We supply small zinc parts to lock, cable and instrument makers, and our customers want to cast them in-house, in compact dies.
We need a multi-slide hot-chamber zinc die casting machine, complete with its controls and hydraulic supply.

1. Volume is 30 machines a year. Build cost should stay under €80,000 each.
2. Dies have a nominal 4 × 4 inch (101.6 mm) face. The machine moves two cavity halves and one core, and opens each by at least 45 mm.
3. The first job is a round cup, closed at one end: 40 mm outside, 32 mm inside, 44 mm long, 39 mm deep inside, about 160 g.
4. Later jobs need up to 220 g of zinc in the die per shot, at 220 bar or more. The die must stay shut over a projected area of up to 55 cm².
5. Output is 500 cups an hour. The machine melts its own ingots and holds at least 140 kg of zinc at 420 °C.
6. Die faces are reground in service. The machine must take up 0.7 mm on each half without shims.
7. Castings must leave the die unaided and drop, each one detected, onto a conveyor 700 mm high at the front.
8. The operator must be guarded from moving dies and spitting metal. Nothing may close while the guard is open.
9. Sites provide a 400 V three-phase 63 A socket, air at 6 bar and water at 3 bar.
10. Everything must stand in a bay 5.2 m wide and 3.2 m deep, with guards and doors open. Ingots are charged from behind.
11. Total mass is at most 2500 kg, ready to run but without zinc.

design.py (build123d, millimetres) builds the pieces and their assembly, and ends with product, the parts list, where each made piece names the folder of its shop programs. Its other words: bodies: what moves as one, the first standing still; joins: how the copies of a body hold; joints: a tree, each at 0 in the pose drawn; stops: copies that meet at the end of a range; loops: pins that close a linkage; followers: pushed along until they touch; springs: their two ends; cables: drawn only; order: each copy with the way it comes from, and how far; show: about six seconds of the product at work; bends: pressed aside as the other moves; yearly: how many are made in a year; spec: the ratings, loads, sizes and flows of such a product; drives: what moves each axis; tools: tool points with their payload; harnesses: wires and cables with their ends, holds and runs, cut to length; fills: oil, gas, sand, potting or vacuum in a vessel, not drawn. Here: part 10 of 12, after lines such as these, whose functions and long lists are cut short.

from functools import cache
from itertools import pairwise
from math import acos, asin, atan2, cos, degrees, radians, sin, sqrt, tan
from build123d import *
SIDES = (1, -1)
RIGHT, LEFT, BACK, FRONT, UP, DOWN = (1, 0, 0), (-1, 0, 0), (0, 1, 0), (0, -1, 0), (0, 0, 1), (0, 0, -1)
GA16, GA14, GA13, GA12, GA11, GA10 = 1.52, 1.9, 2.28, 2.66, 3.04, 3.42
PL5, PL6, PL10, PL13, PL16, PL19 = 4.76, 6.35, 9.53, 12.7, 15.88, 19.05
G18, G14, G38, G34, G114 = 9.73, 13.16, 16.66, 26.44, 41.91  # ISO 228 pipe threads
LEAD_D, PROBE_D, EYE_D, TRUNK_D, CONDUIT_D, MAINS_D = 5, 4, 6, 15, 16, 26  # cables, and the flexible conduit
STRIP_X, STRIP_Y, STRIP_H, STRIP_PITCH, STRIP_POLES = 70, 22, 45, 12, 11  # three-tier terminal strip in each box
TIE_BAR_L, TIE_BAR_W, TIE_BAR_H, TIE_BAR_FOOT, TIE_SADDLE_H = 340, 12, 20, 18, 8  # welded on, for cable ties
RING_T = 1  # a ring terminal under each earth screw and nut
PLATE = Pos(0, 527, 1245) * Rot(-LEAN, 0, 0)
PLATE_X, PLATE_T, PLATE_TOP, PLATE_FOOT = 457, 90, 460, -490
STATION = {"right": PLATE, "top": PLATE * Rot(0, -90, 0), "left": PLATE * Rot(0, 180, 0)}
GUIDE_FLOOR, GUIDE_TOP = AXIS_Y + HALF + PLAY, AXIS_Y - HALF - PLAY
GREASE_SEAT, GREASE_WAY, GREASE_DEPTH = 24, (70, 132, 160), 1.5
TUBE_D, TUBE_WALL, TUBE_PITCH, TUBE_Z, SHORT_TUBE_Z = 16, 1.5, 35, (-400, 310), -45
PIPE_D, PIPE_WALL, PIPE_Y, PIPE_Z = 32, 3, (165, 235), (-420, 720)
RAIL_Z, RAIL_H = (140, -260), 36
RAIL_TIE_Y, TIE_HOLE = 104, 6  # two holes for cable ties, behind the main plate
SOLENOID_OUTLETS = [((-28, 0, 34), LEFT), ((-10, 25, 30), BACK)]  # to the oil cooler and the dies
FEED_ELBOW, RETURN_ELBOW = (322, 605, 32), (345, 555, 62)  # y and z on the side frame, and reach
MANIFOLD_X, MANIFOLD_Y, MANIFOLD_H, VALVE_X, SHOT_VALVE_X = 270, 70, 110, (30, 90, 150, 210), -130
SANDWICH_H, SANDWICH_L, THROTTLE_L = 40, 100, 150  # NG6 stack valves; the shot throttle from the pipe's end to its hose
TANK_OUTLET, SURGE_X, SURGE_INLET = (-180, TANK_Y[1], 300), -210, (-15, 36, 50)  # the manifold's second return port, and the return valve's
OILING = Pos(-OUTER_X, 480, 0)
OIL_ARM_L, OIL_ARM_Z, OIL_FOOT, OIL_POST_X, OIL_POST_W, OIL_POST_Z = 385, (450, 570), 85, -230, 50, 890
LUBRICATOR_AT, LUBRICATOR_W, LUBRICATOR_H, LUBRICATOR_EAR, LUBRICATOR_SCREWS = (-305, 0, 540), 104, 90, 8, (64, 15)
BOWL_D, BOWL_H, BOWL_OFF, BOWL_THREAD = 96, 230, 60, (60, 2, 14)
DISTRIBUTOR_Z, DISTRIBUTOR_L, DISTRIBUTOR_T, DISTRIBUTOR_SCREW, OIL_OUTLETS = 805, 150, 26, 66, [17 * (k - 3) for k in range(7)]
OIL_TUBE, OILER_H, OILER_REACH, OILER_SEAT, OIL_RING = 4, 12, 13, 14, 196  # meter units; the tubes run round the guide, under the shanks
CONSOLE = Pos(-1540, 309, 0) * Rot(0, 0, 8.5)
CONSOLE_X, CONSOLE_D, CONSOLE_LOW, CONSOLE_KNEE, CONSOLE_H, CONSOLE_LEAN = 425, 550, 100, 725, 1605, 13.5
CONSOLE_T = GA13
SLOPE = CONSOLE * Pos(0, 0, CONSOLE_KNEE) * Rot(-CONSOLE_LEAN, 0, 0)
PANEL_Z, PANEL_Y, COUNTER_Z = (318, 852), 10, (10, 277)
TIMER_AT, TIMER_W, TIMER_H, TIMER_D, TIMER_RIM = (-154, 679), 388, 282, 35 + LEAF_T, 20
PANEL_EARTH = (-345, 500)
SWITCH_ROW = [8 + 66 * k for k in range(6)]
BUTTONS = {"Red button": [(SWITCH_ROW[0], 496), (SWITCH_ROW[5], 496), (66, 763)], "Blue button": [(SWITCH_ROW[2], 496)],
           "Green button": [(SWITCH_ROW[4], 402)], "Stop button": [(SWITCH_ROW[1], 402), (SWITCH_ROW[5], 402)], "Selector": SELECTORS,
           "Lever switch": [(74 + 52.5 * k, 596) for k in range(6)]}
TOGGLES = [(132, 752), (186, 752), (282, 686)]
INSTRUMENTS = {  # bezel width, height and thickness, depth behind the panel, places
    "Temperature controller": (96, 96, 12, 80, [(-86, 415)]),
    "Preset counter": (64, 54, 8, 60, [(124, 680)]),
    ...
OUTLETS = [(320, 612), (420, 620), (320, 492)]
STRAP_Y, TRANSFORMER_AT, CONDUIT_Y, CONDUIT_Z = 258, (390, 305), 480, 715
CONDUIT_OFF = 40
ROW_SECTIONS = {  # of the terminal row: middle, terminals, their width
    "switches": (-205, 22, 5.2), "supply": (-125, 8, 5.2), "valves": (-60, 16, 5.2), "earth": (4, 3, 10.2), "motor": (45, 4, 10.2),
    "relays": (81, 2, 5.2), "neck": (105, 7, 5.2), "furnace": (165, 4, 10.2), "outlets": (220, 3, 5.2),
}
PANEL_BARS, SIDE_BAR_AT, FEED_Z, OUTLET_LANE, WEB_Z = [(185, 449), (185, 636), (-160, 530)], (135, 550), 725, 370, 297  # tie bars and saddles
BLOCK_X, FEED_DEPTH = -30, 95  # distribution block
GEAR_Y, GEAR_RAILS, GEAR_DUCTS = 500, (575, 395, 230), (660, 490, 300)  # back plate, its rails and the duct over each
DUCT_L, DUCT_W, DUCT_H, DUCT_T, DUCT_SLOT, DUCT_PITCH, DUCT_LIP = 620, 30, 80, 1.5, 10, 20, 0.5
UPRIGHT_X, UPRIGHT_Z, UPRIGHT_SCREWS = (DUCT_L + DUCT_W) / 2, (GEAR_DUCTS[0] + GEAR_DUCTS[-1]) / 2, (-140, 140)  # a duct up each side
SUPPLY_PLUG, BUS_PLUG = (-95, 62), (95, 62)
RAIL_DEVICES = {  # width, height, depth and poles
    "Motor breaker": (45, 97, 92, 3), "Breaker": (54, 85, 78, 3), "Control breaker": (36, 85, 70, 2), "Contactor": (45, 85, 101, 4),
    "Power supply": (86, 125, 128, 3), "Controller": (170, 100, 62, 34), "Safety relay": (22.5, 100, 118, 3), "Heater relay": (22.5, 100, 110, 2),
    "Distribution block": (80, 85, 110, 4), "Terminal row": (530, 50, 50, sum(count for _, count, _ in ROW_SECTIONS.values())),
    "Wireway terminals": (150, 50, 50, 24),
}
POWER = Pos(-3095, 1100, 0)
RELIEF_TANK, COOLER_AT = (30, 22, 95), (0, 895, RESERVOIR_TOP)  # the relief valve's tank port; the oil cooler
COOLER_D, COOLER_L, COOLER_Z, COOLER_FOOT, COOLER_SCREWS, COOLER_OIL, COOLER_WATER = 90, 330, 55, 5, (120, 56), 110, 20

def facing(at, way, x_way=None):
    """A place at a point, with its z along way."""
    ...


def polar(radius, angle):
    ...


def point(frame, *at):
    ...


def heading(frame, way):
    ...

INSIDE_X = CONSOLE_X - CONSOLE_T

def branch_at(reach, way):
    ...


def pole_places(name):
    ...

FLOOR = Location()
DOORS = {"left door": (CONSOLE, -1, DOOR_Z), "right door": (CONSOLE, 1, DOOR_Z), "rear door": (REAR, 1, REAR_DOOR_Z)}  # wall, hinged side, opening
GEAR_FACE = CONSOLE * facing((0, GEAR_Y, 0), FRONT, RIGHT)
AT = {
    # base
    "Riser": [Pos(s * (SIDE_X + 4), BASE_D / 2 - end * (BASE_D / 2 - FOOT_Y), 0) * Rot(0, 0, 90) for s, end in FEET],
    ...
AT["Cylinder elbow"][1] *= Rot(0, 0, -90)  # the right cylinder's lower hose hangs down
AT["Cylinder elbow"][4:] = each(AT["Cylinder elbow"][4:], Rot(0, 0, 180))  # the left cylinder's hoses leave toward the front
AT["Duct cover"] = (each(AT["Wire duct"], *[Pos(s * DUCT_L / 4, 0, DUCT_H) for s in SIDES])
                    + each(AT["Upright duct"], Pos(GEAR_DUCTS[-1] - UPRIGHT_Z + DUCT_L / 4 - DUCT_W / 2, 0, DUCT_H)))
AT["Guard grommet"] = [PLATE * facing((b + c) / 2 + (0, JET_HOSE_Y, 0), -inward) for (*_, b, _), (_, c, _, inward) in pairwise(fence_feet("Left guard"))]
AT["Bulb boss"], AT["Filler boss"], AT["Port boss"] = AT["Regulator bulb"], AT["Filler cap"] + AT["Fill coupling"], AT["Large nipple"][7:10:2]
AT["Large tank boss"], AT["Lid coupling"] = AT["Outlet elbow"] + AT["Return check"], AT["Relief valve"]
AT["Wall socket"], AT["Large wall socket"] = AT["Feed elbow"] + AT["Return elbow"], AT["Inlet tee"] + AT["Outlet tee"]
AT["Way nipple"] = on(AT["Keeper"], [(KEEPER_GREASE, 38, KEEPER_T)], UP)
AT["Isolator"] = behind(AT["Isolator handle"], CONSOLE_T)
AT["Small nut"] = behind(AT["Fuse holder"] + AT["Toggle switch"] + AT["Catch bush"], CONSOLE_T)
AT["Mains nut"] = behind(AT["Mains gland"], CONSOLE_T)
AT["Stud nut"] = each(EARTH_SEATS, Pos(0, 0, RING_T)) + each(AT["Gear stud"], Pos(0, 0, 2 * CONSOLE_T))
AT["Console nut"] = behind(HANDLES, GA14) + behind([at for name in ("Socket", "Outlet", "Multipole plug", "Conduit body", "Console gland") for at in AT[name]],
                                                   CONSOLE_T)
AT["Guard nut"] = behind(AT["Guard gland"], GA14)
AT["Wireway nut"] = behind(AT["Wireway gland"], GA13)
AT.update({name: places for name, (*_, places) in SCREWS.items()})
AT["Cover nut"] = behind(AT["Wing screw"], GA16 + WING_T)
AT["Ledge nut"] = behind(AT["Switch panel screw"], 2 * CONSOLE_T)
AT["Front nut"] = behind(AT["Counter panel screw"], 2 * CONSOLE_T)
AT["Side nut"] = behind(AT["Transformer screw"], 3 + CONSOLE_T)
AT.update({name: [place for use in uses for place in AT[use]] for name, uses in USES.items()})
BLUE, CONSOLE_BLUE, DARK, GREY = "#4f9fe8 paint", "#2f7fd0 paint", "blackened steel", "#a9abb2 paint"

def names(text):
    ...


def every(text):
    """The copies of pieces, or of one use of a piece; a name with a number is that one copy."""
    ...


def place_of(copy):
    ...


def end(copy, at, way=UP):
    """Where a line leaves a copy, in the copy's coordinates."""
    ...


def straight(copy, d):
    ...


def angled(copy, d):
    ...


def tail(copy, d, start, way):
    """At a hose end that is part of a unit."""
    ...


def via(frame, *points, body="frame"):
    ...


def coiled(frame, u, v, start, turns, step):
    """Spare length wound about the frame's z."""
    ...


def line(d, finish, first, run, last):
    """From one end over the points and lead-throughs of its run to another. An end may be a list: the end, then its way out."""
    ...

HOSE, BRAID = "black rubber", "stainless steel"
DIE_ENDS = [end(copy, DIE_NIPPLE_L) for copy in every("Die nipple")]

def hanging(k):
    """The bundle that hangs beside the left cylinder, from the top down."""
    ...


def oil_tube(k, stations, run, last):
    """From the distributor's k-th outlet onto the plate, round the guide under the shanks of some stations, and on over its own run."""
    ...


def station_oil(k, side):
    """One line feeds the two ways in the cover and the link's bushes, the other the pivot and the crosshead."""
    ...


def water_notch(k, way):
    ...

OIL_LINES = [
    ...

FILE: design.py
    line(30, HOSE, straight("Large nipple-6", G34), via(FLOOR, (-120, 1465, 365), (60, 1400, 535), (70, 885, 570), (165, 615, 550)),
         tail("Return valve-1", G34, SURGE_INLET, BACK)),
    line(30, HOSE, tail("Relief valve-1", G34, RELIEF_TANK, UP), via(POWER, (-125, 365, 1010), (-185, 595, 1095), (-155, 810, 1005)),
         tail("Oil cooler-1", G34, (-COOLER_OIL, 0, 2 * COOLER_Z), UP)),
    line(30, HOSE, tail("Oil cooler-1", G34, (COOLER_OIL, 0, 2 * COOLER_Z), UP), via(POWER, (270, 805, 1030), (575, 605, 910), (550, 410, 450)),
         straight("Large nipple-8", G34)),
    line(44, HOSE, angled("Outlet elbow-1", G114), via(FLOOR, (-170, 535, 45), (-150, 780, 25), (-100, 1420, 23), (-450, 1660, 23), (-2150, 1660, 23),
                                                      (-2520, 1420, 170)),
         straight("Return check-1", G114)),
    line(30, HOSE, angled("Overflow elbow-1", G34), via(FLOOR, (-205, 540, 515), (-215, 575, 250), (-220, 615, 165), (-220, 790, 25), (-165, 1380, 16),
                                                        (-460, 1600, 16), (-2100, 1600, 16), (-2440, 1570, 170), (-2560, 1410, 500)),
         straight("Large nipple-10", G34)),
    line(32, HOSE, straight("Large nipple-3", G34), via(FLOOR, (-25, 870, 335), (5, 810, 505), (-45, 780, 580), (-135, 755, 605), (-215, 740, 565)),
         angled("Accumulator elbow-1", G114)),
    line(32, HOSE, straight("Large nipple-1", G34), via(FLOOR, (-205, 770, 290), (-355, 680, 340), (-450, 655, 475)), straight("Pipe union-1", PIPE_D)),
    line(32, HOSE, straight("Large nipple-2", G34), via(FLOOR, (-155, 810, 315), (-370, 770, 375), (-425, 745, 430), (-450, 715, 515)),
         end("Shot throttle-1", THROTTLE_L)),
    line(35, HOSE, straight("Pipe union-2", PIPE_D), via(FLOOR, (-390, 810, 2245), (-230, 880, 2330), (-50, 950, 2260), (35, 980, 2040)),
         straight("Large nipple-7", G34)),
    line(35, HOSE, straight("Pipe union-3", PIPE_D), via(FLOOR, (-510, 925, 2285), (-500, 1075, 2360), (-445, 1220, 2300), (-300, 1285, 2035),
                                                         (-260, 1075, 1620)),
         angled("Shot elbow-1", G34)),
    *[line(18, HOSE, straight(f"Hose nipple-{k + 3}", G38),
           via(FLOOR, (VALVE_X[1 + k // 2] + 42 + 16 * (k % 2), 805, 425 - 12 * (k % 2)), (275 + 6 * k, 695 + 19 * k, 480), (422, 635 + 34 * k, 578)),
           straight(f"Tube union-{k + 1}", TUBE_D)) for k in range(6)],
    *[line(20, HOSE, angled(f"Cylinder elbow-{6 - k}", G38), hanging(1 - k)
           + via(FLOOR, (-630 - 22 * k, 325, 500), (-565 - 22 * k, 475, 405 - 12 * k), (-420, 640, 460 - 30 * k), (-260, 600, 490 - 30 * k),
                 (-80, 560, 520 - 30 * k), (10 + 25 * k, 740, 490 - 25 * k), (30 + 30 * k, 840 - 40 * k, 385 + 40 * k)),
           straight(f"Hose nipple-{k + 1}", G38)) for k in range(2)],
    line(20, HOSE, angled("Cylinder elbow-1", G38), via(PLATE, (700, 90, 45), (720, 165, -5), (675, 265, -75), (610, 350, -20), (540, 295, 100),
                                                        (460, 190, 95)),
         straight("Tube union-9", TUBE_D)),
    line(22, HOSE, angled("Cylinder elbow-2", G38), via(PLATE, (645, -70, -190), (625, 20, -245), (610, 110, -185), (630, 95, 10), (560, 150, 85),
                                                        (480, 175, 75)),
         straight("Tube union-10", TUBE_D)),
    line(18, HOSE, end("Pressure switch-1", 95 + 2 * TUBE_D),
         via(PLATE, (400, 225, 635), (270, 225, 753), (172, 215, 630), (190, 190, 430), (140, 150, 250), (95, 128, 180)),
         angled("Carriage elbow-1", G14)),
    line(18, HOSE, straight("Tube union-11", TUBE_D), via(PLATE, (425, 250, 525), (275, 245, 630), (168, 245, 520), (160, 230, 300), (105, 200, 185)),
         angled("Carriage elbow-2", G14)),
    *[line(12, BRAID, straight(f"Tube union-{12 + k}", TUBE_D),
           via(PLATE, (380, 300 + 30 * k, 440), (200, 315 + 30 * k, 450), (165, 385 + 25 * k, 630 - 20 * k), (180 - 10 * k, 380 + 25 * k, 825 - 25 * k),
               (125, 210, 775 - 35 * k), (45 - 60 * k, 55, 680)),
           angled(f"Cylinder elbow-{4 - k}", G38)) for k in range(2)],
]
# Water, 3 bar: strainer, stop valve, solenoid valve; then side by side the die end, the regulator with the tank's coil, and the oil cooler; outlet tee.
# At the die end it runs from the first cock through right die, core, left die and cross guide to the second.
SERVICE_LINES = [
    line(32, HOSE, end("Quick coupling-1", 0, DOWN), via(FLOOR, (-690, 620, 1860), (-630, 780, 1985), (-500, 905, 2030), (-370, 1020, 1925), (-230, 1130, 1700),
                                                         (120, 1150, 1620), (390, 980, 1660)),
         straight("Tube union-14", TUBE_D)),
    line(3, "steel", end("Quick coupling-1", 20, DOWN), [], end("Hose chain-1", 18)),
    line(5, BRAID, end("Water regulator-1", (-75, 0, 55), LEFT),  # armoured capillary to its bulb in the tank
         via(FLOOR, (490, 470, 365), (515, 510, 420)) + coiled(facing((526, 520, 563), BACK, LEFT), 38, 74, 0, 1.25, 10)
         + via(FLOOR, (480, 570, 560), (450, 615, 420), (330, 630, 335), (275, 560, 325)), end("Regulator bulb-1", 24)),
    line(14, HOSE, tail("Return elbow-1", G14, branch_at(RETURN_ELBOW[2], LEFT), LEFT),
         via(FLOOR, (440, 360, 420), (432, 390, 250), (400, 490, 160), (290, 900, 150), (270, 1230, 150), (320, 1315, 150)),
         end("Water tee-2", (-38, 0, 68), LEFT)),
    *[line(18, HOSE, first, via(FLOOR, *run, (-500, 1720 + 25 * k, 10), (-2250, 1730 + 25 * k, 10), (-2560, 1900 + 40 * k, 300), (-2720, 1970 + 40 * k, 620)),
           tail("Oil cooler-1", G38, (COOLER_L / 2, (2 * k - 1) * COOLER_WATER, COOLER_Z), RIGHT))
      for k, (first, run) in enumerate(((tail("Water solenoid-1", G38, *SOLENOID_OUTLETS[0]), [(385, 530, 150), (150, 1000, 30), (-40, 1560, 10)]),
                                        (end("Stop valve-2", 130), [(270, 1680, 150), (0, 1745, 15)])))],
    line(22, HOSE, end("Stop valve-1", 130), via(FLOOR, (505, 1135, 440), (550, 1175, 370), (555, 1185, 265)), end("Water strainer-1", (0, -18, 45), FRONT)),
    line(16, HOSE, end("Water tee-1", (-38, 0, 68), LEFT), via(FLOOR, (475, 1000, 140), (510, 650, 230), (535, 490, 290)), end("Water solenoid-1", 90)),
    line(14, HOSE, tail("Water solenoid-1", G38, *SOLENOID_OUTLETS[1]), via(FLOOR, (438, 310, 305), (438, 255, 410), (438, 305, 510)),
         tail("Feed elbow-1", G14, branch_at(FEED_ELBOW[2], LEFT), LEFT)),
    line(12, BRAID, end("Water regulator-1", 106), via(FLOOR, (558, 460, 440), (555, 470, 360), (490, 460, 400)), end("Water solenoid-1", (75, 0, 34), RIGHT)),
    line(10, HOSE, end("Water cock-1", 54), via(PLATE, (272, -125, -335), (228, -60, -350), (200, -14, -320)) + water_notch(1, UP)
         + via(PLATE, (200, -40, -230), (190, -140, -175), (170, -235, -120), (152, -255, -62)), DIE_ENDS[0]),
    line(10, HOSE, DIE_ENDS[1], via(PLATE, (166, -258, 5), (120, -275, 115), (42, -258, 165)), DIE_ENDS[3]),
    line(10, HOSE, DIE_ENDS[2], via(PLATE, (-40, -258, 146), (-115, -275, 105), (-146, -258, 5)), DIE_ENDS[4]),
    line(10, HOSE, DIE_ENDS[5], via(PLATE, (-174, -252, -70), (-178, -215, -160), (-150, -130, -240), (-105, -92, -262)), straight("Guide nipple-4", G14)),
    line(10, HOSE, straight("Guide nipple-3", G14), via(PLATE, (-50, -45, -260), (50, -45, -260)), straight("Guide nipple-1", G14)),
    line(10, HOSE, straight("Guide nipple-2", G14), via(PLATE, (108, -78, -258), (145, -40, -225), (178, -14, -238)) + water_notch(0, DOWN)
         + via(PLATE, (192, -16, -345), (250, -95, -385), (325, -140, -348)), end("Water cock-2", 54)),
    *[line(11, BLUE, angled(f"Coil elbow-{k + 1}", G14), via(FLOOR, (-286 + 14 * k, 150 + 90 * k, 530), (-290 + 14 * k, 300, 536), (-285 + 14 * k, 430, 534),
                                                             (-100, 520 + 20 * k, 440), (330, 625 + 20 * k, 350), (470, 760 + 100 * k, 380),
                                                             (478, 700 + 120 * k, 540), (470, 520, 600 + 30 * k)), last)
      for k, last in enumerate((end("Water regulator-1", (84, 0, 55), RIGHT), tail("Return elbow-1", G14, branch_at(RETURN_ELBOW[2], FRONT), FRONT)))],
]
# Lubricant: each air pulse sends a shot of oil to the six ways in the cover, the link and lever bushes, the crossheads and the die jet.
RING = [STATION[side] for side in ("left", "top", "right")]
OILER_Y = GUIDE_TOP - GREASE_SEAT - OILER_H
LUBE_LINES = [
    line(6, HOSE, end("Lubricator-1", (LUBRICATOR_W / 2 + 14, 25, BOWL_OFF), RIGHT), via(OILING, (OIL_POST_X + 35, -40, 620)),
         end("Oil distributor-1", (0, -DISTRIBUTOR_L / 2 - 14, DISTRIBUTOR_T / 2), FRONT)),
    *[tube for k, side in enumerate(STATION) for tube in station_oil(k, side)],
    oil_tube(0, RING[:1], via(PLATE, (-192, -20, 165), (-170, -90, 185), (-125, -185, 140), (-60, -212, 70)), end("Air jet-1", (0, -16, 18), FRONT)),
]


# ---------------------------------------------------------------- wiring
# Supplies: 400 V three-phase 50 A (45 used) from the plug, through the main switch to the distribution block; 24 V 20 A (10 used) from the rail supply,
# behind control breaker 1; 230 V 8 A from the transformer, between control breakers 2 and 3. One side of 24 V and of 230 V is earthed.
# Panel fuses on 24 V: 1 controller, safety relay and fan, 2 A; 2 panel, 2 A; 3 slide and air valves, 6 A; 4 shot valves and pump contactor, 6 A;
# 5 machine switches, 2 A; 6 side sockets, 2 A.
#   Pump motor, 11 kW 21 A: motor breaker, contactor 1, motor cable.
#   Twelve furnace heaters, 1 kW each, four to a leg of the delta, 17.3 A: breaker, limit contactor 3, contactor 2, furnace cable, rear box.
#   Nozzle heater, 800 W, and two neck heaters, 400 W each: the live of 230 V goes out by the neck cable through the cut-out on the gooseneck,
#     back to the two solid state relays, and out again to the heaters.
#   Bath, neck, nozzle and limit thermocouples: type K terminals in the rear box, then screened type K pairs straight to the temperature controller.
#     Its latching limit channel drops contactor 3 even if contactor 2 has welded.
#   Eight slide and nozzle coils and the shot pilot, 1.3 A each; return, dump and water valves: controller outputs, valve cable, valve box.
#   Nine proximity switches, two pressure switches, light barrier, three air valves, hood release: controller, switch cable, wireway.
#   Hood interlock and both stop buttons, in series on two channels: safety relay, which drops contactor 1 and the valves' 24 V, so the accumulator dumps.
#     The slide and nozzle valves centre and stop their cylinders where they are; the plunger only draws back.
#     The interlock holds the hood shut until the cycle has ended and the oil pressure is down.
#   Timer board, 24 V 0.1 A: the panel loom, with a screened RS-485 pair. Cabinet fan: its own lead to the terminal row.
#   Console floor, three doors, switch panel, base, main plate, furnace and heater guard each have an earth screw or stud; the paint is masked round it.
# Terminals of one net in a row or strip are bridged, and two wires in one clamp share a twin ferrule. Ties on the hood's chute and at the hot end are
# stainless steel, and the conduit at the hot end is wound steel
#
# A pin's way leads from it into its harness, over points and holds; where two ways meet or part, the harness branches.
# A word on the way names the cover or duct of that run. Wires and thin leads are dressed along the points;
# thick or flexible cables and runs marked FREE find their own shape.
FREE, DRESSED_D, DUCTS = "free", 5, every("Wire duct, Upright duct, Conduit body")
CUT_LENGTHS = {  # of the free runs of each harness, in turn
    "Left door bond": [260], "Right door bond": [260], "Rear door bond": [235], "Switch panel": [775], "Spare lead 1": [810, 620],
    "Spare lead 5": [560, 505, 640, 610, 610], "Mains cord": [263, 123, 2450, 535, 268], "Motor cable": [131, 112, 2200],
    "Furnace cable": [131, 90, 1540], "Neck cable": [131, 90, 1650], "Valve cable": [131, 2245], "Switch cable": [131, 115, 2355],
    "Thermocouple cable": [750, 88, 1910, 445, 570, 270], "Furnace heaters": [34, 93, 420], "Neck and nozzle heaters": [380, 400],
    "Neck and nozzle thermocouples": [105, 95, 150, 95, 200, 240, 200, 135, 135, 495], "Bath thermocouple": [455, 525, 520], "Valves": [490],
    "Right switches": [435, 495, 395, 54, 610, 555, 145, 145, 565, 365, 555, 415],
    "Shot switches and interlock": [470, 275, 570, 190, 525, 310, 465, 415], "Left lock switch": [790],
    "Light barrier": [350, 95, 350, 92, 215, 145, 210, 145, 530, 145, 145, 230, 325, 335, 280, 320], "Air valve 1": [730], "Air valve 2": [730],
    "Air valve 3": [575, 420], "Top home switch": [530], "Top lock switch": [720], "Air pressure switch": [840],
    "Left home switch": [260, 630, 690, 345], "Island link": [430], "Sensor box cable": [385, 115, 930], "Air to service unit": [365],
    "Air from service unit": [990], "Air to valve island": [1350], "Air to die jet": [840], "Air to pressure switch": [200], "Air to blow-off": [515],
    "Air to lubricator": [520, 580, 415],
}


def spots(frame, *points):
    return [tuple(round(v, 2) + 0.0 for v in point(frame, *at)) for at in points]


def hold(kind, copy, frame, at, along):
    return [{kind: every(copy)[0], "at": spots(frame, at)[0], "along": heading(frame, along)}]


def tied(copy, d, *places):
    """A bundle of diameter d along a tie bar or saddle."""
    high = TIE_BAR_H if "bar" in copy else TIE_SADDLE_H
    return [tie for x in places or [0] for tie in hold("tie", copy, place_of(copy), (x, 0, high + d / 2), RIGHT)]


def edge_tied(copy, d, side, *places):
    """A lead along one edge of a tie bar whose face is taken."""
    return [tie for x in places for tie in hold("tie", copy, place_of(copy), (x, side * (TIE_BAR_W + d) / 2, TIE_BAR_H - GA13 / 2), RIGHT)]


def on_clamp_rail(copy, d, outside):
    """At the tie holes of a tube or pipe rail."""
    x = PLATE_X + (PL13 + d / 2 if outside else -d / 2)
    return hold("tie", copy, PLATE, (x if "Tube" in copy else -x, RAIL_TIE_Y, RAIL_Z[int(copy[-1]) - 1]), UP)


def taped(copy, frame, at, along):
    return [{"by": "tape", **hold("on", copy, frame, at, along)[0]}]


def gripped(copy):
    return hold("by", copy, place_of(copy), (0, 0, 7), UP)


def covered(cover, way):
    return [item for stop in way for item in (cover, stop)]


def fork(frame, at, along):
    return [{"at": spots(frame, at)[0], "along": heading(frame, along)}]


def contacts(name, copy, by, at, out, way, pins="1", **more):
    """The pins of a plug or of a unit's own lead, in the copy's coordinates."""
    place = place_of(copy)
    more = {key: heading(place, value) if key in ("row", "exit") else value for key, value in more.items()}
    socket = {"on": every(copy)[0], "by": by, "at": spots(place, at)[0], "out": heading(place, out), **more}
    return [{"name": name, "end": socket, "pin": str(pin), "way": way} for pin in pins]


def clamps(name, copy, by, places, out, way, **more):
    """Single terminals, each at a place of its own."""
    return [{**contacts(name, copy, by, at, out, way, [pin], **more)[0], "at": spots(place_of(copy), at)[0]} for pin, at in places.items()]


def loose(name, way, pins, **socket):
    """The pins of a board's connector, or of an end that lies on no piece."""
    return [{"name": name, "end": socket, "pin": str(pin), "way": way} for pin in pins]


def wired(nets, first, second, size, amps):
    return [(net, a, b, size, amps) for net, a, b in zip(nets, first, second)]


def chained(net, pins, size, amps):
    return [(net, a, b, size, amps) for a, b in pairwise(pins)]


def cable(kind, d, first, second, nets=(), colours=None, amps=None):
    """Cores are numbered black where no colours are given."""
    colours = names(colours) if colours else ["green-yellow" if net == "PE" else "black" for net in nets]
    cores = [[net, a["pin"], b["pin"], colour, (amps or {}).get(net, AMPS.get(net, SIGNAL_AMPS))] for net, a, b, colour in zip(nets, first, second, colours)]
    return {"kind": kind, "d": d, "from": first[0]["name"], "to": second[0]["name"], **({"cores": cores} if cores else {})}, first, second


def branches(links):
    """The stretches of the ways that carry a wire or cable: for each stop's key the stop, the next key, and its neighbours with the words between."""
    stops, onward, ways, used = {}, {}, {}, {}
    for pin in (pin for link in links for pin in link):
        last, words = pin["name"], []
        for stop in pin["way"]:
            if isinstance(stop, str):
                words.append(stop)
            elif (key := stop if isinstance(stop, tuple) else stop.get("name") or stop["at"]) != last:
                stops[key] = stop
                onward.setdefault(last, key)
                ways.setdefault(last, {})[key] = ways.setdefault(key, {}).setdefault(last, words)
                last, words = key, []
    for first, second in links:
        before, reached = {first["name"]: None}, [first["name"]]
        for key in reached:
            fresh = [other for other in ways[key] if other not in before]
            before.update(dict.fromkeys(fresh, key))
            reached += fresh
        key = second["name"]
        while last := before[key]:
            used.setdefault(last, {})[key] = used.setdefault(key, {})[last] = ways[key][last]
            key = last
    return stops, onward, used


def duct_of(points, words):
    """The duct that a long run lies in, if it lies mostly in ducts of that kind."""
    named = [next((word for word in leg if word in DUCTS), "") for leg in words]
    legs = [(Vector(b) - Vector(a)).length for a, b in pairwise(points)] if any(named) else []
    return {"in": duct for duct in filter(None, named)
            if sum(leg for leg, other in zip(legs, named) if other[:-1] == duct[:-1]) > max(0.55 * sum(legs), 100)}


def harness(name, after, wires=(), cables=()):
    pins = [pin for _, a, b, *_ in wires for pin in (a, b)] + [pin for _, a, b in cables for pin in a + b]
    ends = {pin["name"]: dict(pin["end"]) for pin in pins}
    for label, socket in ends.items():
        places = {pin["pin"]: pin["at"] for pin in pins if pin["name"] == label and "at" in pin}
        if places:
            socket.update(pins=places, at=tuple(sum(axis) / len(places) for axis in zip(*places.values())))
    stops, onward, beside = branches([wire[1:3] for wire in wires] + [(a[0], b[0]) for _, a, b in cables])
    labels, holds = {label: label for label in ends}, {}
    for key in beside:
        if key not in ends and (isinstance(stops[key], dict) or len(beside[key]) > 2):
            toward = next(other for other in (onward.get(key), *beside[key], key) if isinstance(other, tuple))
            holder = stops[key] if isinstance(stops[key], dict) else {"at": key, "along": tuple((Vector(toward) - Vector(key)).normalized())}
            labels[key] = f"{'tie' if 'tie' in holder or 'on' in holder else 'gland' if 'by' in holder else 'fork'} {len(holds) + 1}"
            holds[labels[key]] = holder
    runs, laid, lengths = [], set(), iter(CUT_LENGTHS.get(name, ()))
    *_, stiff = branches([(a[0], b[0]) for made_up, a, b in cables if made_up["d"] > DRESSED_D or "flex" in made_up["kind"]])
    for path in [[start, first] for start in labels for first in beside[start]]:
        if tuple(path) in laid:
            continue
        while path[-1] not in labels:
            path.append(next(key for key in beside[path[-1]] if key != path[-2]))
        laid.add((path[-1], path[-2]))
        words = [word for a, b in pairwise(path) for word in beside[a][b]]
        turns = [b for a, b, c in zip(path, path[1:], path[2:]) if a in ends or c in ends or (Vector(b) - Vector(a)).get_angle(Vector(c) - Vector(b)) > 1]
        free = FREE in words or path[1] in stiff.get(path[0], ())
        runs.append({"via": [labels[path[0]], next(lengths, 0) if free else 0, *turns, labels[path[-1]]], **({} if free else {"dressed": True}),
                     **{"cover": word for word in words if word != FREE and word not in DUCTS},
                     **duct_of([ends[key].get("at", path[1]) if key in ends else key for key in path], [beside[a][b] for a, b in pairwise(path)])})
    return {"name": name, "after": after if after[0] == "@" else every(after)[-1], "ends": ends, "holds": holds, "runs": runs,
            "wires": [[net, *[f"{pin['name']}.{pin['pin']}" for pin in (a, b)], size, amps] for net, a, b, size, amps in wires],
            "cables": [made_up for made_up, *_ in cables]}


# Nets, and the amps that they carry without end
PHASES, PUMP_LINES, HEAT_LINES = [[f"{letter}{k}" for k in (1, 2, 3)] for letter in "LMH"]
NECK_LINES = names("CUTOUT, 230V, NECK, NOZZLE, N, N, PE")
COIL_NETS = [f"{unit}_{way}" for unit in ("LEFT", "RIGHT", "CARRIAGE", "TOP") for way in ("IN", "BACK")]
AIR_NETS, GUARD_NETS = names("BLOW, LUBRICATE, SPRAY"), names("STOP_A, GUARD_A, STOP_B, GUARD_B")
BOX_NETS = names("LEFT_HOME, TOP_HOME, TOP_LOCKED, AIR_OK") + AIR_NETS + names("SWITCH_24V, 0V, PE")
WIREWAY_NETS = (["LEFT_LOCKED", *GUARD_NETS, "UNLOCK", "PLUNGER_UP"] + BOX_NETS
                + names("SEAT_LINK, SEAT_LINK, SEATED, RIGHT_LOCKED, RIGHT_HOME, HELD_BACK, BEAM"))
SWITCH_NETS = [net for net in WIREWAY_NETS if net != "SEAT_LINK"]
VALVE_NETS = ["0V"] * 3 + COIL_NETS + names("SHOT, SURGE, CHARGE, WATER, PE")
FUSED = [f"{branch}_24V" for branch in names("CONTROL, PANEL, SLIDE, SHOT, SWITCH, SOCKET")]
PROBES, BUS_NETS = names("LIMIT, BATH, NECK, NOZZLE"), names("BUS_A, BUS_B, GND")
PROBE_NETS = {probe: [f"{probe}_TC{pole}" for pole in "PN"] for probe in PROBES}
LEVER_NETS = [f"{way}_{k + 1}" for k in range(len(BUTTONS["Lever switch"])) for way in ("TIMED", "JOG")]
BUTTON_NETS = {1: "NO_PUMP_STOP", 2: "NO_CYCLE_STOP", 3: "CLEAR", 4: "PUMP_START", 5: "CYCLE_START", 8: "AUTOMATIC", 9: "REPEATING", 10: "CASTING",
               12: "PART_CHECK", 13: "PRIME"}  # by contact block; 6 and 7 are the stop buttons, 11 switches the furnace on and 14 the batch counter
PANEL_INPUTS = [*BUTTON_NETS.values(), *LEVER_NETS, "HOT", "BATCH_DONE"]
FIELD_NETS = [net for net in SWITCH_NETS + VALVE_NETS if net not in ("SWITCH_24V", "0V", "PE", *GUARD_NETS)]
FIELD_OUTPUTS = AIR_NETS + COIL_NETS + names("SHOT, SURGE, CHARGE, WATER, PUMP, UNLOCK")
CONTROLLER_NETS = {1: PANEL_INPUTS + ["COUNT"] + [None] * 4 + BUS_NETS,
                   -1: [net for net in FIELD_NETS if net not in FIELD_OUTPUTS] + names("SAFE, CONTROL_24V, 0V, SLIDE_SAFE, SHOT_SAFE") + FIELD_OUTPUTS}
ROW_NETS = {"switches": SWITCH_NETS, "supply": ["CONTROL_24V"] * 3 + ["0V"] * 5, "valves": VALVE_NETS, "motor": PUMP_LINES + ["PE"],
            "furnace": HEAT_LINES + ["PE"], "earth": ["PE"] * 3, "relays": ["CUTOUT"] * 2, "neck": NECK_LINES, "outlets": names("230V, N, PE")}
SIGNAL_AMPS = 0.01
AMPS = {**dict.fromkeys(PHASES, 45), **dict.fromkeys(PUMP_LINES, 21), **dict.fromkeys(HEAT_LINES, 17.3), **dict(zip(NECK_LINES, (7, 7, 3.5, 3.5, 3.5, 3.5, 0))),
        **dict.fromkeys(COIL_NETS, 1.3), **dict.fromkeys(AIR_NETS, 0.17), **dict(zip(FUSED, (0.9, 1, 4.4, 2.7, 0.3, 0.5))),
        "SHOT": 1.3, "SURGE": 0.83, "CHARGE": 0.75, "WATER": 0.33, "UNLOCK": 0.21, "PUMP": 0.25}
FEED_WIRE, LOAD_WIRE, TAP_WIRE, SMALL_WIRE = [f"{size} mm2 black 600 V" for size in (16, 6, 4, 1.5)]
LIVE_WIRE, NEUTRAL_WIRE, EARTH_WIRE, BOND_WIRE = "1.5 mm2 red 600 V", "1.5 mm2 white 600 V", "1.5 mm2 green-yellow", "6 mm2 flex green-yellow"
SIGNAL_WIRE, COIL_WIRE, RETURN_WIRE = "0.5 mm2 blue 600 V", "0.75 mm2 blue 600 V", "0.75 mm2 blue-white 600 V"  # they share the ducts with 400 V
SENSOR_CORES, PROBE_CORES, POWER_CORES = "black, brown, blue", "green, white", "brown, black, grey, green-yellow"
SENSOR_D, FLEX_CONDUIT = 4.3, "conduit 12"

# Gear plate: each power wire runs by itself along the ducts' walls; the looms lie in their middle, and those for 24 V go up the left one
TRANSFORMER_LANE, CONTROL_LANE, PANEL_LANE, ALONE = (1, 22), (-1, 42), (-1, 60), None  # the way that a loom's wires turn, and their depth
SLOT_PLAY, FAR_WALL = 2, 9


def clamp_mouth(name, side, pole, tier):
    _, height, depth, _ = RAIL_DEVICES[name]
    return pole_places(name)[pole], side * height / 2, depth * (0.58 - 0.15 * tier)


def row_mouth(section, side, k):
    before = list(ROW_SECTIONS.values())[:list(ROW_SECTIONS).index(section)]
    return clamp_mouth("Terminal row", side, sum(count for _, count, _ in before) + k, 0)


def feed_mouth(k):
    return pole_places("Distribution block")[k], 0.27 * RAIL_DEVICES["Distribution block"][1], FEED_DEPTH


def strip_mouth(side, column, tier):
    return STRIP_PITCH * (column - STRIP_POLES // 2), side * STRIP_Y, STRIP_H - 10 - STRIP_PITCH * tier


def upright(lane, z):
    """Along an upright duct: to its middle for the plate's own loom, or else out at its top."""
    side, depth = lane
    down = [level - DUCT_W for level in GEAR_DUCTS[:2] if level <= z] + [GEAR_RAILS[1]]
    levels = down if lane == CONTROL_LANE else [level + DUCT_W for level in GEAR_DUCTS[::-1] if level >= z]
    return covered(f"Upright duct-{SIDES.index(side) + 1}", spots(GEAR_FACE, *[(side * UPRIGHT_X, level, depth) for level in levels]))


def ducted(lane, slot, level, deep):
    """From a slot along the duct."""
    side, depth = lane
    onward = [*range(slot + side * 5 * DUCT_PITCH // 2, side * DUCT_L // 2, side * DUCT_PITCH), side * UPRIGHT_X]
    return spots(GEAR_FACE, (slot + side * 28, level, depth + (deep - depth) / 20), *[(x, level, depth) for x in onward])


def on_rail(lane, copy, pin, at):
    """A clamp of a device on the gear plate; its wire takes the nearest slot, in a bunch if it is a fine one."""
    x, z, deep = point(GEAR_FACE.inverse() * place_of(copy), *at)
    slot, level, s = DUCT_PITCH * round(x / DUCT_PITCH), min(GEAR_DUCTS, key=lambda height: abs(height - z)), 1 if at[1] > 0 else -1
    bunched = lane and copy in ("Controller-1", "Terminal row-1")
    name = f"{copy.lower()} {'top' if s > 0 else 'foot'} " + (f"slot {(slot + DUCT_L // 2) // DUCT_PITCH + 1}" if bunched else f"{pin} at {deep:.0f}")
    x, deep = slot if bunched else max(slot - SLOT_PLAY, min(x, slot + SLOT_PLAY)), max(18, min(deep, DUCT_H - 12))
    mouth, turn = spots(GEAR_FACE, (x, level - s * (DUCT_W / 2 + 1), deep), (x, level + s * FAR_WALL, deep))
    duct = DUCTS[GEAR_DUCTS.index(level)]
    way = [mouth, duct, turn] + (covered(duct, ducted(lane, slot, level, deep)) + upright(lane, level) if lane else [duct])
    return {**clamps(name, copy, "ferrule", {pin: at}, (0, s, 0), way)[0], "slot": slot, "level": level}


def patched(wires):
    """Wires from clamp to clamp: straight through a duct, along it, or round by the nearer upright one."""
    for k, (net, a, b, size, amps) in enumerate(wires):
        x = UPRIGHT_X if a["slot"] + b["slot"] > 0 else -UPRIGHT_X
        round_by = spots(GEAR_FACE, *[(x, pin["level"], 18 + k) for pin in (a, b) if a["level"] != b["level"]])
        way = a["way"] + round_by + b["way"][::-1] if round_by or a["slot"] != b["slot"] else a["way"][:1] + b["way"][:1]
        yield net, {**a, "way": way + [b]}, {**b, "way": []}, size, amps


def poles(lane, copy, side, numbers, tier=0):
    """Clamps in the upper (1) or lower (-1) face of a device."""
    return [on_rail(lane, copy, pole + 1, clamp_mouth(copy.rpartition("-")[0], side, pole, tier)) for pole in numbers]


def power(copy, side, numbers=range(3), tier=0):
    return poles(ALONE, copy, side, numbers, tier)


def controller(lane, *nets):
    return [poles(lane, "Controller-1", side, [row.index(net)])[0] for net in nets for side, row in CONTROLLER_NETS.items() if net in row]


def relay(lane, side, pole, *tiers):
    return [poles(lane, "Safety relay-1", side, [pole], tier)[0] for tier in tiers]


def row_top(lane, section, *which):
    """Terminals of the row by their nets or numbers."""
    numbers = [ROW_NETS[section].index(net) if isinstance(net, str) else net for net in which]
    return [on_rail(lane, "Terminal row-1", f"{section} {k + 1}", row_mouth(section, 1, k)) for k in numbers]


def row_foot(section, way, numbers=None):
    places = {k + 1: row_mouth(section, -1, k) for k in numbers or range(len(ROW_NETS[section]))}
    return clamps(f"{section} terminals", "Terminal row-1", "ferrule", places, FRONT, way)


def earthed(copy, way, out=RIGHT):
    """A ring terminal under an earth screw or nut."""
    return contacts(copy.lower(), copy, "ring M6", (0, 0, -RING_T), out, way, row=UP)


def outlet_pins(k):
    y, z = OUTLETS[k]
    rungs = sorted({high - 40 for _, high in OUTLETS[::2] if high <= z}, reverse=True)
    way = spots(CONSOLE, (INSIDE_X - 45, y, z), (INSIDE_X - 45, OUTLET_LANE, z), *[(INSIDE_X - 45, OUTLET_LANE, high) for high in rungs])
    places = {pin: (*polar(6, 120 * n), -14) for n, pin in enumerate(("L", "N", "PE"))}
    return clamps(f"outlet {k + 1}", f"Outlet-{k + 1}", "ferrule", places, DOWN, way + OUTLET_WAY)


BLOCK, SECONDARY = "Distribution block-1", {"230V": LIVE_WIRE, "N": NEUTRAL_WIRE}
ISOLATOR_POLES = {pin: (16 * k - 24, 33) for k, pin in enumerate(PHASES + ["PE"])}
BLOCK_FEED = clamps("distribution block", BLOCK, "ferrule", {pin: feed_mouth(k) for k, pin in enumerate(ISOLATOR_POLES)}, BACK, [])
ISOLATOR_LOAD = clamps("main switch", "Isolator-1", "ferrule", {pin: (x, -40, z) for pin, (x, z) in ISOLATOR_POLES.items()}, FRONT,
                       spots(CONSOLE, (-390, 380, 1215), (-405, 470, 1215)) + tied("Left wall saddle-1", 18)
                       + spots(CONSOLE, (-405, 470, FEED_Z), (-350, 519, FEED_Z)) + tied("Back wall bar-1", 18, -100, 0, 120)
                       + spots(CONSOLE, (BLOCK_X, 519, FEED_Z), (BLOCK_X, GEAR_Y - FEED_DEPTH, FEED_Z)) + BLOCK_FEED[:1])
TRANSFORMER_LEADS = contacts("transformer", "Transformer-1", "lead", (CONDUIT_Y - TRANSFORMER_AT[0], 90, CONDUIT_OFF), BACK,
                             covered("Conduit body-1", spots(CONSOLE, *[(x, CONDUIT_Y, CONDUIT_Z) for x in (CONSOLE_X + CONDUIT_OFF, UPRIGHT_X)]))
                             + upright(TRANSFORMER_LANE, GEAR_DUCTS[0]), "12345", row=RIGHT, pitch=4)
OUTLET_FEED = row_foot("outlets", [])
OUTLET_WAY = (tied("Right wall saddle-1", 7) + spots(CONSOLE, (INSIDE_X - 12, OUTLET_LANE, 165), (ROW_SECTIONS["outlets"][0], GEAR_Y - 29, 165))
              + OUTLET_FEED[:1])

CONSOLE_POWER = [
    harness("Main feed", "Console gland", wired(PHASES, ISOLATOR_LOAD, BLOCK_FEED, FEED_WIRE, AMPS["L1"])
            + wired(["PE"], ISOLATOR_LOAD[3:], BLOCK_FEED[3:], "16 mm2 green-yellow", 0)),
    harness("Gear plate power", "Terminal row", list(patched([
        *[wire for nets, first, second, amps in (
            (PHASES, power(BLOCK, 1), power("Motor breaker-1", 1), AMPS["M1"]),
            (names("Q1, Q2, Q3"), power("Motor breaker-1", -1), power("Contactor-1", 1), AMPS["M1"]),
            (PUMP_LINES, power("Contactor-1", -1), row_top(ALONE, "motor", *PUMP_LINES), AMPS["M1"]),
            (PHASES, power(BLOCK, 1, tier=1), power("Breaker-1", 1), AMPS["H1"]),
            (names("F1, F2, F3"), power("Breaker-1", -1), power("Contactor-3", 1), AMPS["H1"]),
            (names("K1, K2, K3"), power("Contactor-3", -1), power("Contactor-2", 1), AMPS["H1"]),
            (HEAT_LINES, power("Contactor-2", -1), row_top(ALONE, "furnace", *HEAT_LINES), AMPS["H1"]))
          for wire in wired(nets, first, second, LOAD_WIRE, amps)],
        *wired(PHASES, power(BLOCK, 1, (0, 1), 2), power("Control breaker-1", 1, (0, 1)), TAP_WIRE, 1.4),
        *wired(PHASES[1:], power(BLOCK, 1, (1, 2), 3), power("Control breaker-2", 1, (0, 1)), TAP_WIRE, 5),
        *wired(names("SUPPLY_L1, SUPPLY_L2"), power("Control breaker-1", -1, (0, 1)), power("Power supply-1", 1), SMALL_WIRE, 1.4),
        *[(net, *power("Control breaker-3", -1, [k]), *row_top(ALONE, "neck", net), size, 8) for k, (net, size) in enumerate(SECONDARY.items())],
        *wired(["CUTOUT"] * 2, row_top(ALONE, "relays", 0, 1), [power(copy, 1, [0])[0] for copy in every("Heater relay")], LIVE_WIRE, AMPS["NECK"]),
        *wired(NECK_LINES[2:4], [power(copy, -1, [0])[0] for copy in every("Heater relay")], row_top(ALONE, "neck", 2, 3), LIVE_WIRE, AMPS["NECK"]),
        *wired(["PE"], power(BLOCK, -1, [3]), row_top(ALONE, "earth", 0), BOND_WIRE, 0),
        *wired(names("PE, PE>0V"), power(BLOCK, -1, [3], 2) + row_top(ALONE, "earth", 1), [power("Power supply-1", s, [2])[0] for s in SIDES], EARTH_WIRE, 0)]))),
    harness("Transformer", "Console gland", [
        *wired(names("PRIMARY_L2, PRIMARY_L3"), poles(TRANSFORMER_LANE, "Control breaker-2", -1, (0, 1)), TRANSFORMER_LEADS, SMALL_WIRE, 5),
        *[(f"X{k + 1}", TRANSFORMER_LEADS[2 + k], *poles(TRANSFORMER_LANE, "Control breaker-3", 1, [k]), size, 8) for k, size in enumerate(SECONDARY.values())],
        *wired(names("PE, PE>X2"), [poles(TRANSFORMER_LANE, BLOCK, -1, [3], tier)[0] for tier in (1, 3)], TRANSFORMER_LEADS[:2:-1], EARTH_WIRE, 0)]),
    harness("Outlets", "Console gland", [wire for net, size, *pins in zip(ROW_NETS["outlets"], (LIVE_WIRE, NEUTRAL_WIRE, EARTH_WIRE), OUTLET_FEED,
                                                                           *[outlet_pins(k) for k in (2, 0, 1)])
                                          for wire in chained(net, pins, size, int(net != "PE"))]),
]


def bond(name, after, copy, way, last):
    return harness(name, after, wired(["PE"], earthed(copy, way + last[0]["way"][::-1] + last), last, BOND_WIRE, 0))


CONSOLE_BONDS = [
    bond("Console floor bond", "Console gland", "Earth screw-6", spots(CONSOLE, (110, 380, 110), (4, 471, 120)), row_foot("earth", [], [1])),
    *[bond(f"{door.capitalize()} bond", "Latch screw", f"Stud nut-{k + 1}", [FREE] + spots(CONSOLE, (-s * 355, 20, 205), (-s * 320, 60, 180), (-s * 290, 80, 125)),
           earthed(f"Earth screw-{k + 4}", [])) for k, (s, door) in enumerate(zip(SIDES, DOORS))],
    bond("Rear door bond", "Latch screw", "Stud nut-3",
         [FREE] + spots(CONSOLE, (-365, 528, 830), (-350, 495, 795), (-370, 515, 750)) + edge_tied("Back wall bar-1", LEAD_D, 1, -125)
         + spots(CONSOLE, (-295, 529, FEED_Z + 9), (-280, 512, FEED_Z + 22), (-280, 478, FEED_Z + 15), (-280, 478, GEAR_DUCTS[0])), power(BLOCK, 1, [3], 2)),
]

COILS = [(copy, 3, 1) for copy in every("Contactor")] + [(copy, 1, 0) for copy in every("Heater relay")]  # pole and tier; plus is on top
FAN_FEED = row_foot("supply", [], (2, 3))
CONSOLE_CONTROL = [
    harness("Gear plate control", "Terminal row", [
        *[(net, *controller(CONTROL_LANE, net), *row_top(CONTROL_LANE, "switches" if net in SWITCH_NETS else "valves", net),
           COIL_WIRE if net in FIELD_OUTPUTS else SIGNAL_WIRE, AMPS.get(net, SIGNAL_AMPS)) for net in FIELD_NETS],
        *wired(["0V"], poles(CONTROL_LANE, "Power supply-1", -1, [1]), row_top(CONTROL_LANE, "supply", 3), "2.5 mm2 silicone blue-white 600 V", 10),
        *wired(["CONTROL_24V"], row_top(CONTROL_LANE, "supply", 1), controller(CONTROL_LANE, "CONTROL_24V"), COIL_WIRE, 0.6),
        *chained("CONTROL_24V", row_top(CONTROL_LANE, "supply", 2) + relay(CONTROL_LANE, 1, 0, 0) + relay(CONTROL_LANE, 1, 1, 2), COIL_WIRE, 0.1),
        *wired(["0V"] * 2, row_top(CONTROL_LANE, "supply", 4, 5), controller(CONTROL_LANE, "0V") + relay(CONTROL_LANE, -1, 0, 0), RETURN_WIRE, 0.4),
        *chained("0V", row_top(CONTROL_LANE, "supply", 6) + sorted([poles(CONTROL_LANE, copy, -1, [pole], tier)[0] for copy, pole, tier in COILS],
                                                                   key=lambda pin: pin["at"]), RETURN_WIRE, 0.8),
        # the safety relay feeds both groups of outputs, reports to an input, and resets only while the pump's contactor is out
        *[(net, *relay(CONTROL_LANE, -1, 1, tier), *controller(CONTROL_LANE, net), COIL_WIRE, amps)
          for tier, (net, amps) in enumerate((("SLIDE_SAFE", AMPS["SLIDE_24V"]), ("SHOT_SAFE", AMPS["SHOT_24V"]), ("SAFE", SIGNAL_AMPS)))],
        *wired(GUARD_NETS[1::2], row_top(CONTROL_LANE, "switches", *GUARD_NETS[1::2]), relay(CONTROL_LANE, -1, 0, 1, 2), SIGNAL_WIRE, 0.05),
        *[(net, *relay(CONTROL_LANE, side, 2, 0), *poles(CONTROL_LANE, "Contactor-1", side, [3]), SIGNAL_WIRE, 0.05)
          for net, side in zip(("RESET", "PUMP_OUT"), SIDES)],
        *wired(["PUMP"], controller(CONTROL_LANE, "PUMP"), poles(CONTROL_LANE, "Contactor-1", 1, [3], 1), COIL_WIRE, AMPS["PUMP"])]),
    harness("Fan lead", "Filter fan", cables=[
        cable("2x0.5 cable", LEAD_D, contacts("fan", "Filter fan-1", "lead", (-54, -54, -62), DOWN,
                                              spots(CONSOLE, (-290, 284, 246), (-290, 284, 115)) + tied("Floor saddle-2", LEAD_D)
                                              + spots(CONSOLE, (-130, 284, 115), (-130, 471, 150)) + FAN_FEED[:1], "12"),
              FAN_FEED, names("CONTROL_24V, 0V"), "red, black", {"CONTROL_24V": 0.21, "0V": 0.21})]),
]

# Switch panel: the loom lies on three tie bars, and hangs in a loop that lets the panel be lifted out
LOOM_D = (11, 13, 21)  # on the lower, upper and left bar
LOOM_Y = [PANEL_Y + CONSOLE_T + TIE_BAR_H + d / 2 for d in LOOM_D]
SPINE_X, LOOM_TIES = 36, ([x - 20 for x in SWITCH_ROW[1:]], [x - 20 for x, _ in BUTTONS["Lever switch"]], (-20, -130, -210, -290))
PANEL_TAIL = ([FREE, "spiral"] + spots(CONSOLE, (-345, 230, 1220), (-310, 290, 1050), (-330, 340, 900)) + tied("Left wall saddle-2", LOOM_D[2] + 2)
              + spots(GEAR_FACE, (-400, GEAR_DUCTS[0] + 90, 70), (-UPRIGHT_X, GEAR_DUCTS[0] + 80, PANEL_LANE[1])) + upright(PANEL_LANE, GEAR_DUCTS[0]))
PANEL_DEVICES = {f"Contact block-{k + 1}": at for k, at in enumerate(at for points in BUTTONS.values() for at in points)}
PANEL_DEVICES |= {f"Toggle switch-{k + 1}": at for k, at in enumerate(TOGGLES)} | {"Preset counter-1": INSTRUMENTS["Preset counter"][4][0]}
LEFT_DROPS = {"heat": -66, "supply": TIMER_AT[0] + SUPPLY_PLUG[0], "fuses": -252}


def loom(bar, x):
    """From a place on a bar of the panel to the gear plate."""
    y, (middle, z) = LOOM_Y[bar], PANEL_BARS[bar]
    way = tied(f"Panel bar-{bar + 1}", LOOM_D[bar], *[at - middle for at in sorted(LOOM_TIES[bar], reverse=True) if at < x - 15])
    if bar == 2:
        return way + PANEL_TAIL
    return way + spots(SLOPE, (SPINE_X, y, z), (SPINE_X + bar, LOOM_Y[2], PANEL_BARS[2][1])) + onto_left_bar()


def onto_left_bar():
    return spots(SLOPE, (SPINE_X - 16, LOOM_Y[2], PANEL_BARS[2][1])) + loom(2, SPINE_X)


def block_pins(k):
    """Clamps 1 and 2 are one element of a contact block, 3 and 4 the other; the lever switches have 1 and 3 linked."""
    x, z = PANEL_DEVICES[f"Contact block-{k}"]
    bar = int(z > PANEL_BARS[2][1])
    lane = PANEL_BARS[bar][1]
    s = 1 if z > lane else -1
    over = [(x + 20, 50, z - 45), (x + 20, 50, lane + s)] if z - lane > 100 else [(x, LOOM_Y[bar] + 8, lane + s)]
    onward = loom(bar, over[-1][0]) if x > SPINE_X else spots(SLOPE, (SPINE_X - 4, 50, lane + s), (SPINE_X - 4, 50, PANEL_BARS[2][1] + s)) + loom(2, x)
    places = {n + 1: (u, s * 20, deep) for n, (deep, u) in enumerate((deep, u) for deep in (38, 28) for u in (-6, 6))}
    return clamps(f"contact block {k}", f"Contact block-{k}", "ferrule", places, (0, s, 0), spots(SLOPE, *over) + onward)


def back_pins(copy, by, depth, count, pitch):
    """Terminals in a line on the back of a device over the upper bar."""
    (x, z), lane, y = PANEL_DEVICES[copy], PANEL_BARS[1][1], PANEL_Y + depth + 25
    aside = x + 38 * (abs(x - PANEL_DEVICES["Preset counter-1"][0]) < 30 and "Toggle" in copy)
    way = spots(SLOPE, (x, y, z), *[(aside, y, z)] * (aside != x), (aside, y, lane)) + loom(1, aside)
    return clamps(copy.lower(), copy, by, {k + 1: (pitch * (k - (count - 1) / 2), 0, -depth) for k in range(count)}, DOWN, way)


def dropped(name, *points):
    x = LEFT_DROPS[name]
    return spots(SLOPE, *[(x, y, z) for y, z in points], (x, points[-1][0], PANEL_BARS[2][1])) + loom(2, x)


def fuse_pins(k):
    x, _, z = point(SLOPE.inverse() * AT["Fuse holder"][k], 0, 0, 0)
    return clamps(f"fuse {k + 1}", f"Fuse holder-{k + 1}", "solder", {1: (-3, 0, -35), 2: (3, 0, -35)}, DOWN,
                  spots(SLOPE, (x, 75 + k, z), (LEFT_DROPS["fuses"], 75 + k, z)) + dropped("fuses", (78, 470)))


def board_pins(reference, way, count):
    return loose(reference, way, range(1, count + 1), board="Timer board-1", ref=reference, keyed="each lead reaches only its own header")


def inline_plug(s, way, mate):
    """The pair of plugs at the panel's lower edge, where the counters and sockets part from it."""
    return loose("side plug", way, range(1, 6), by="Mini-Fit 2x3", at=point(SLOPE, SPINE_X, 70, 365), out=heading(SLOPE, (0, 0, s)), row=heading(SLOPE, RIGHT),
                 mates=f"{mate}.side plug")


BLOCKS = {k + 1: block_pins(k + 1) for k in range(len(AT["Contact block"]))}
FUSE_PINS = [fuse_pins(k) for k in range(len(FUSED))]
TOGGLE_PINS = [back_pins(f"Toggle switch-{k + 1}", "solder", 22, 2, 5) for k in range(len(TOGGLES))]  # neck heat, nozzle heat, batch reset
BATCH = dict(zip(names("PANEL_24V, 0V, COUNT, BATCH_RESET, BATCH"), back_pins("Preset counter-1", "ferrule", INSTRUMENTS["Preset counter"][3], 5, 7)))
HEAT_NETS = names("PANEL_24V, 0V, BATH_CALL, LIMIT_OK, NECK_CALL, NOZZLE_CALL, HOT")
HEAT_DEPTH = INSTRUMENTS["Temperature controller"][3]
HEAT = dict(zip(HEAT_NETS, clamps("temperature controller", "Temperature controller-1", "ferrule", {k + 1: (8 * k - 14, 30, -HEAT_DEPTH) for k in range(7)},
                                  DOWN, dropped("heat", (130, 445), (130, 490)))))
BOARD_SUPPLY = board_pins("J1", dropped("supply", (54, 580)), 2)
BOARD_BUS = board_pins("J2", spots(SLOPE, (TIMER_AT[0] + BUS_PLUG[0], 54, PANEL_BARS[2][1])) + loom(2, TIMER_AT[0] + BUS_PLUG[0]), 3)
SIDE_NETS = names("PANEL_24V, 0V, COUNT, PUMP, SOCKET_24V")
SIDE_PLUG = dict(zip(SIDE_NETS, inline_plug(1, spots(SLOPE, (SPINE_X, 70, PANEL_BARS[2][1])) + onto_left_bar(), "Counters and sockets")))
COIL_PLUS = [poles(PANEL_LANE, copy, 1, [pole], tier)[0] for copy, pole, tier in COILS]
BUS_PINS = [{**pin, "way": pin["way"][1:3] + pin["way"][7:]} for pin in controller(PANEL_LANE, *BUS_NETS)]  # the screened pair takes a wider bend
PANEL_LOOM = harness("Switch panel", "Switch panel screw", [
    *chained("+24V", poles(PANEL_LANE, "Power supply-1", -1, [0]) + [pins[0] for pins in FUSE_PINS], "2.5 mm2 silicone blue 600 V", 10),
    *[(net, fuse[1], load, COIL_WIRE, AMPS[net]) for net, fuse, load in zip(FUSED, FUSE_PINS, (
        *row_top(PANEL_LANE, "supply", 0), HEAT["PANEL_24V"], *relay(PANEL_LANE, 1, 1, 0, 1), *row_top(PANEL_LANE, "switches", "SWITCH_24V"),
        SIDE_PLUG["SOCKET_24V"]))],
    *chained("PANEL_24V", [HEAT["PANEL_24V"], *[BLOCKS[k][0] for k in (1, 8, 4, 12, 13, 9, 10, 5, 2, 20, 19, 18, 17, 16, 15, 3)], TOGGLE_PINS[2][0],
                           BATCH["PANEL_24V"], SIDE_PLUG["PANEL_24V"]], SIGNAL_WIRE, 0.3),
    *chained("0V", [*row_top(PANEL_LANE, "supply", 7), HEAT["0V"], BATCH["0V"], SIDE_PLUG["0V"]], RETURN_WIRE, 0.9),
    *wired(["PANEL_24V>+24V"], FUSE_PINS[1][1:], BOARD_SUPPLY, COIL_WIRE, 0.1),
    *wired(["0V>GND"], row_top(PANEL_LANE, "supply", 7), BOARD_SUPPLY[1:], RETURN_WIRE, 0.1),
    *wired(PANEL_INPUTS, [BLOCKS[k][1] for k in BUTTON_NETS] + [BLOCKS[k][n] for k in range(15, 21) for n in (1, 3)] + [HEAT["HOT"], BLOCKS[14][1]],
           controller(PANEL_LANE, *PANEL_INPUTS), SIGNAL_WIRE, SIGNAL_AMPS),
    *[wire for k, channel in enumerate("AB")
      for wire in wired([f"{part}_{channel}" for part in ("TEST", "LINK", "STOP")], [*relay(PANEL_LANE, 1, 0, k + 1), BLOCKS[6][2 * k + 1], BLOCKS[7][2 * k + 1]],
                        [BLOCKS[6][2 * k], BLOCKS[7][2 * k], *row_top(PANEL_LANE, "switches", f"STOP_{channel}")], SIGNAL_WIRE, 0.05)],
    *wired(HEAT_NETS[2:6], [HEAT[net] for net in HEAT_NETS[2:6]], [COIL_PLUS[1], BLOCKS[11][0], TOGGLE_PINS[0][0], TOGGLE_PINS[1][0]], SIGNAL_WIRE, 0.25),
    *wired(names("FURNACE_ON, NECK_ON, NOZZLE_ON"), [BLOCKS[11][1], TOGGLE_PINS[0][1], TOGGLE_PINS[1][1]], COIL_PLUS[2:], SIGNAL_WIRE, 0.25),
    *wired(names("BATCH, BATCH_RESET"), [BATCH["BATCH"], TOGGLE_PINS[2][1]], [BLOCKS[14][0], BATCH["BATCH_RESET"]], SIGNAL_WIRE, SIGNAL_AMPS),
    *chained("COUNT", [*controller(PANEL_LANE, "COUNT"), BATCH["COUNT"], SIDE_PLUG["COUNT"]], SIGNAL_WIRE, 0.05),
    *wired(["PE"], earthed("Stud nut-4", spots(SLOPE, (PANEL_EARTH[0], 15, 470), (-262, 40, 470), (-262, 40, PANEL_BARS[2][1])) + loom(2, -262)),
           row_top(PANEL_LANE, "earth", 2), "2.5 mm2 flex green-yellow", 0),
    *wired(["PUMP"], COIL_PLUS, [SIDE_PLUG["PUMP"]], COIL_WIRE, SIGNAL_AMPS),
], [cable("1x2x0.22 screened twisted pair", PROBE_D, BUS_PINS, BOARD_BUS, BUS_NETS, "white, blue, bare")])

# Counters, and the six sockets for the switches of a conveyor or a second die, which are passed on to the multipole plug
SIDE_LOOM_D = 9
SIDE_LOOM_X = INSIDE_X - TIE_BAR_H - SIDE_LOOM_D / 2
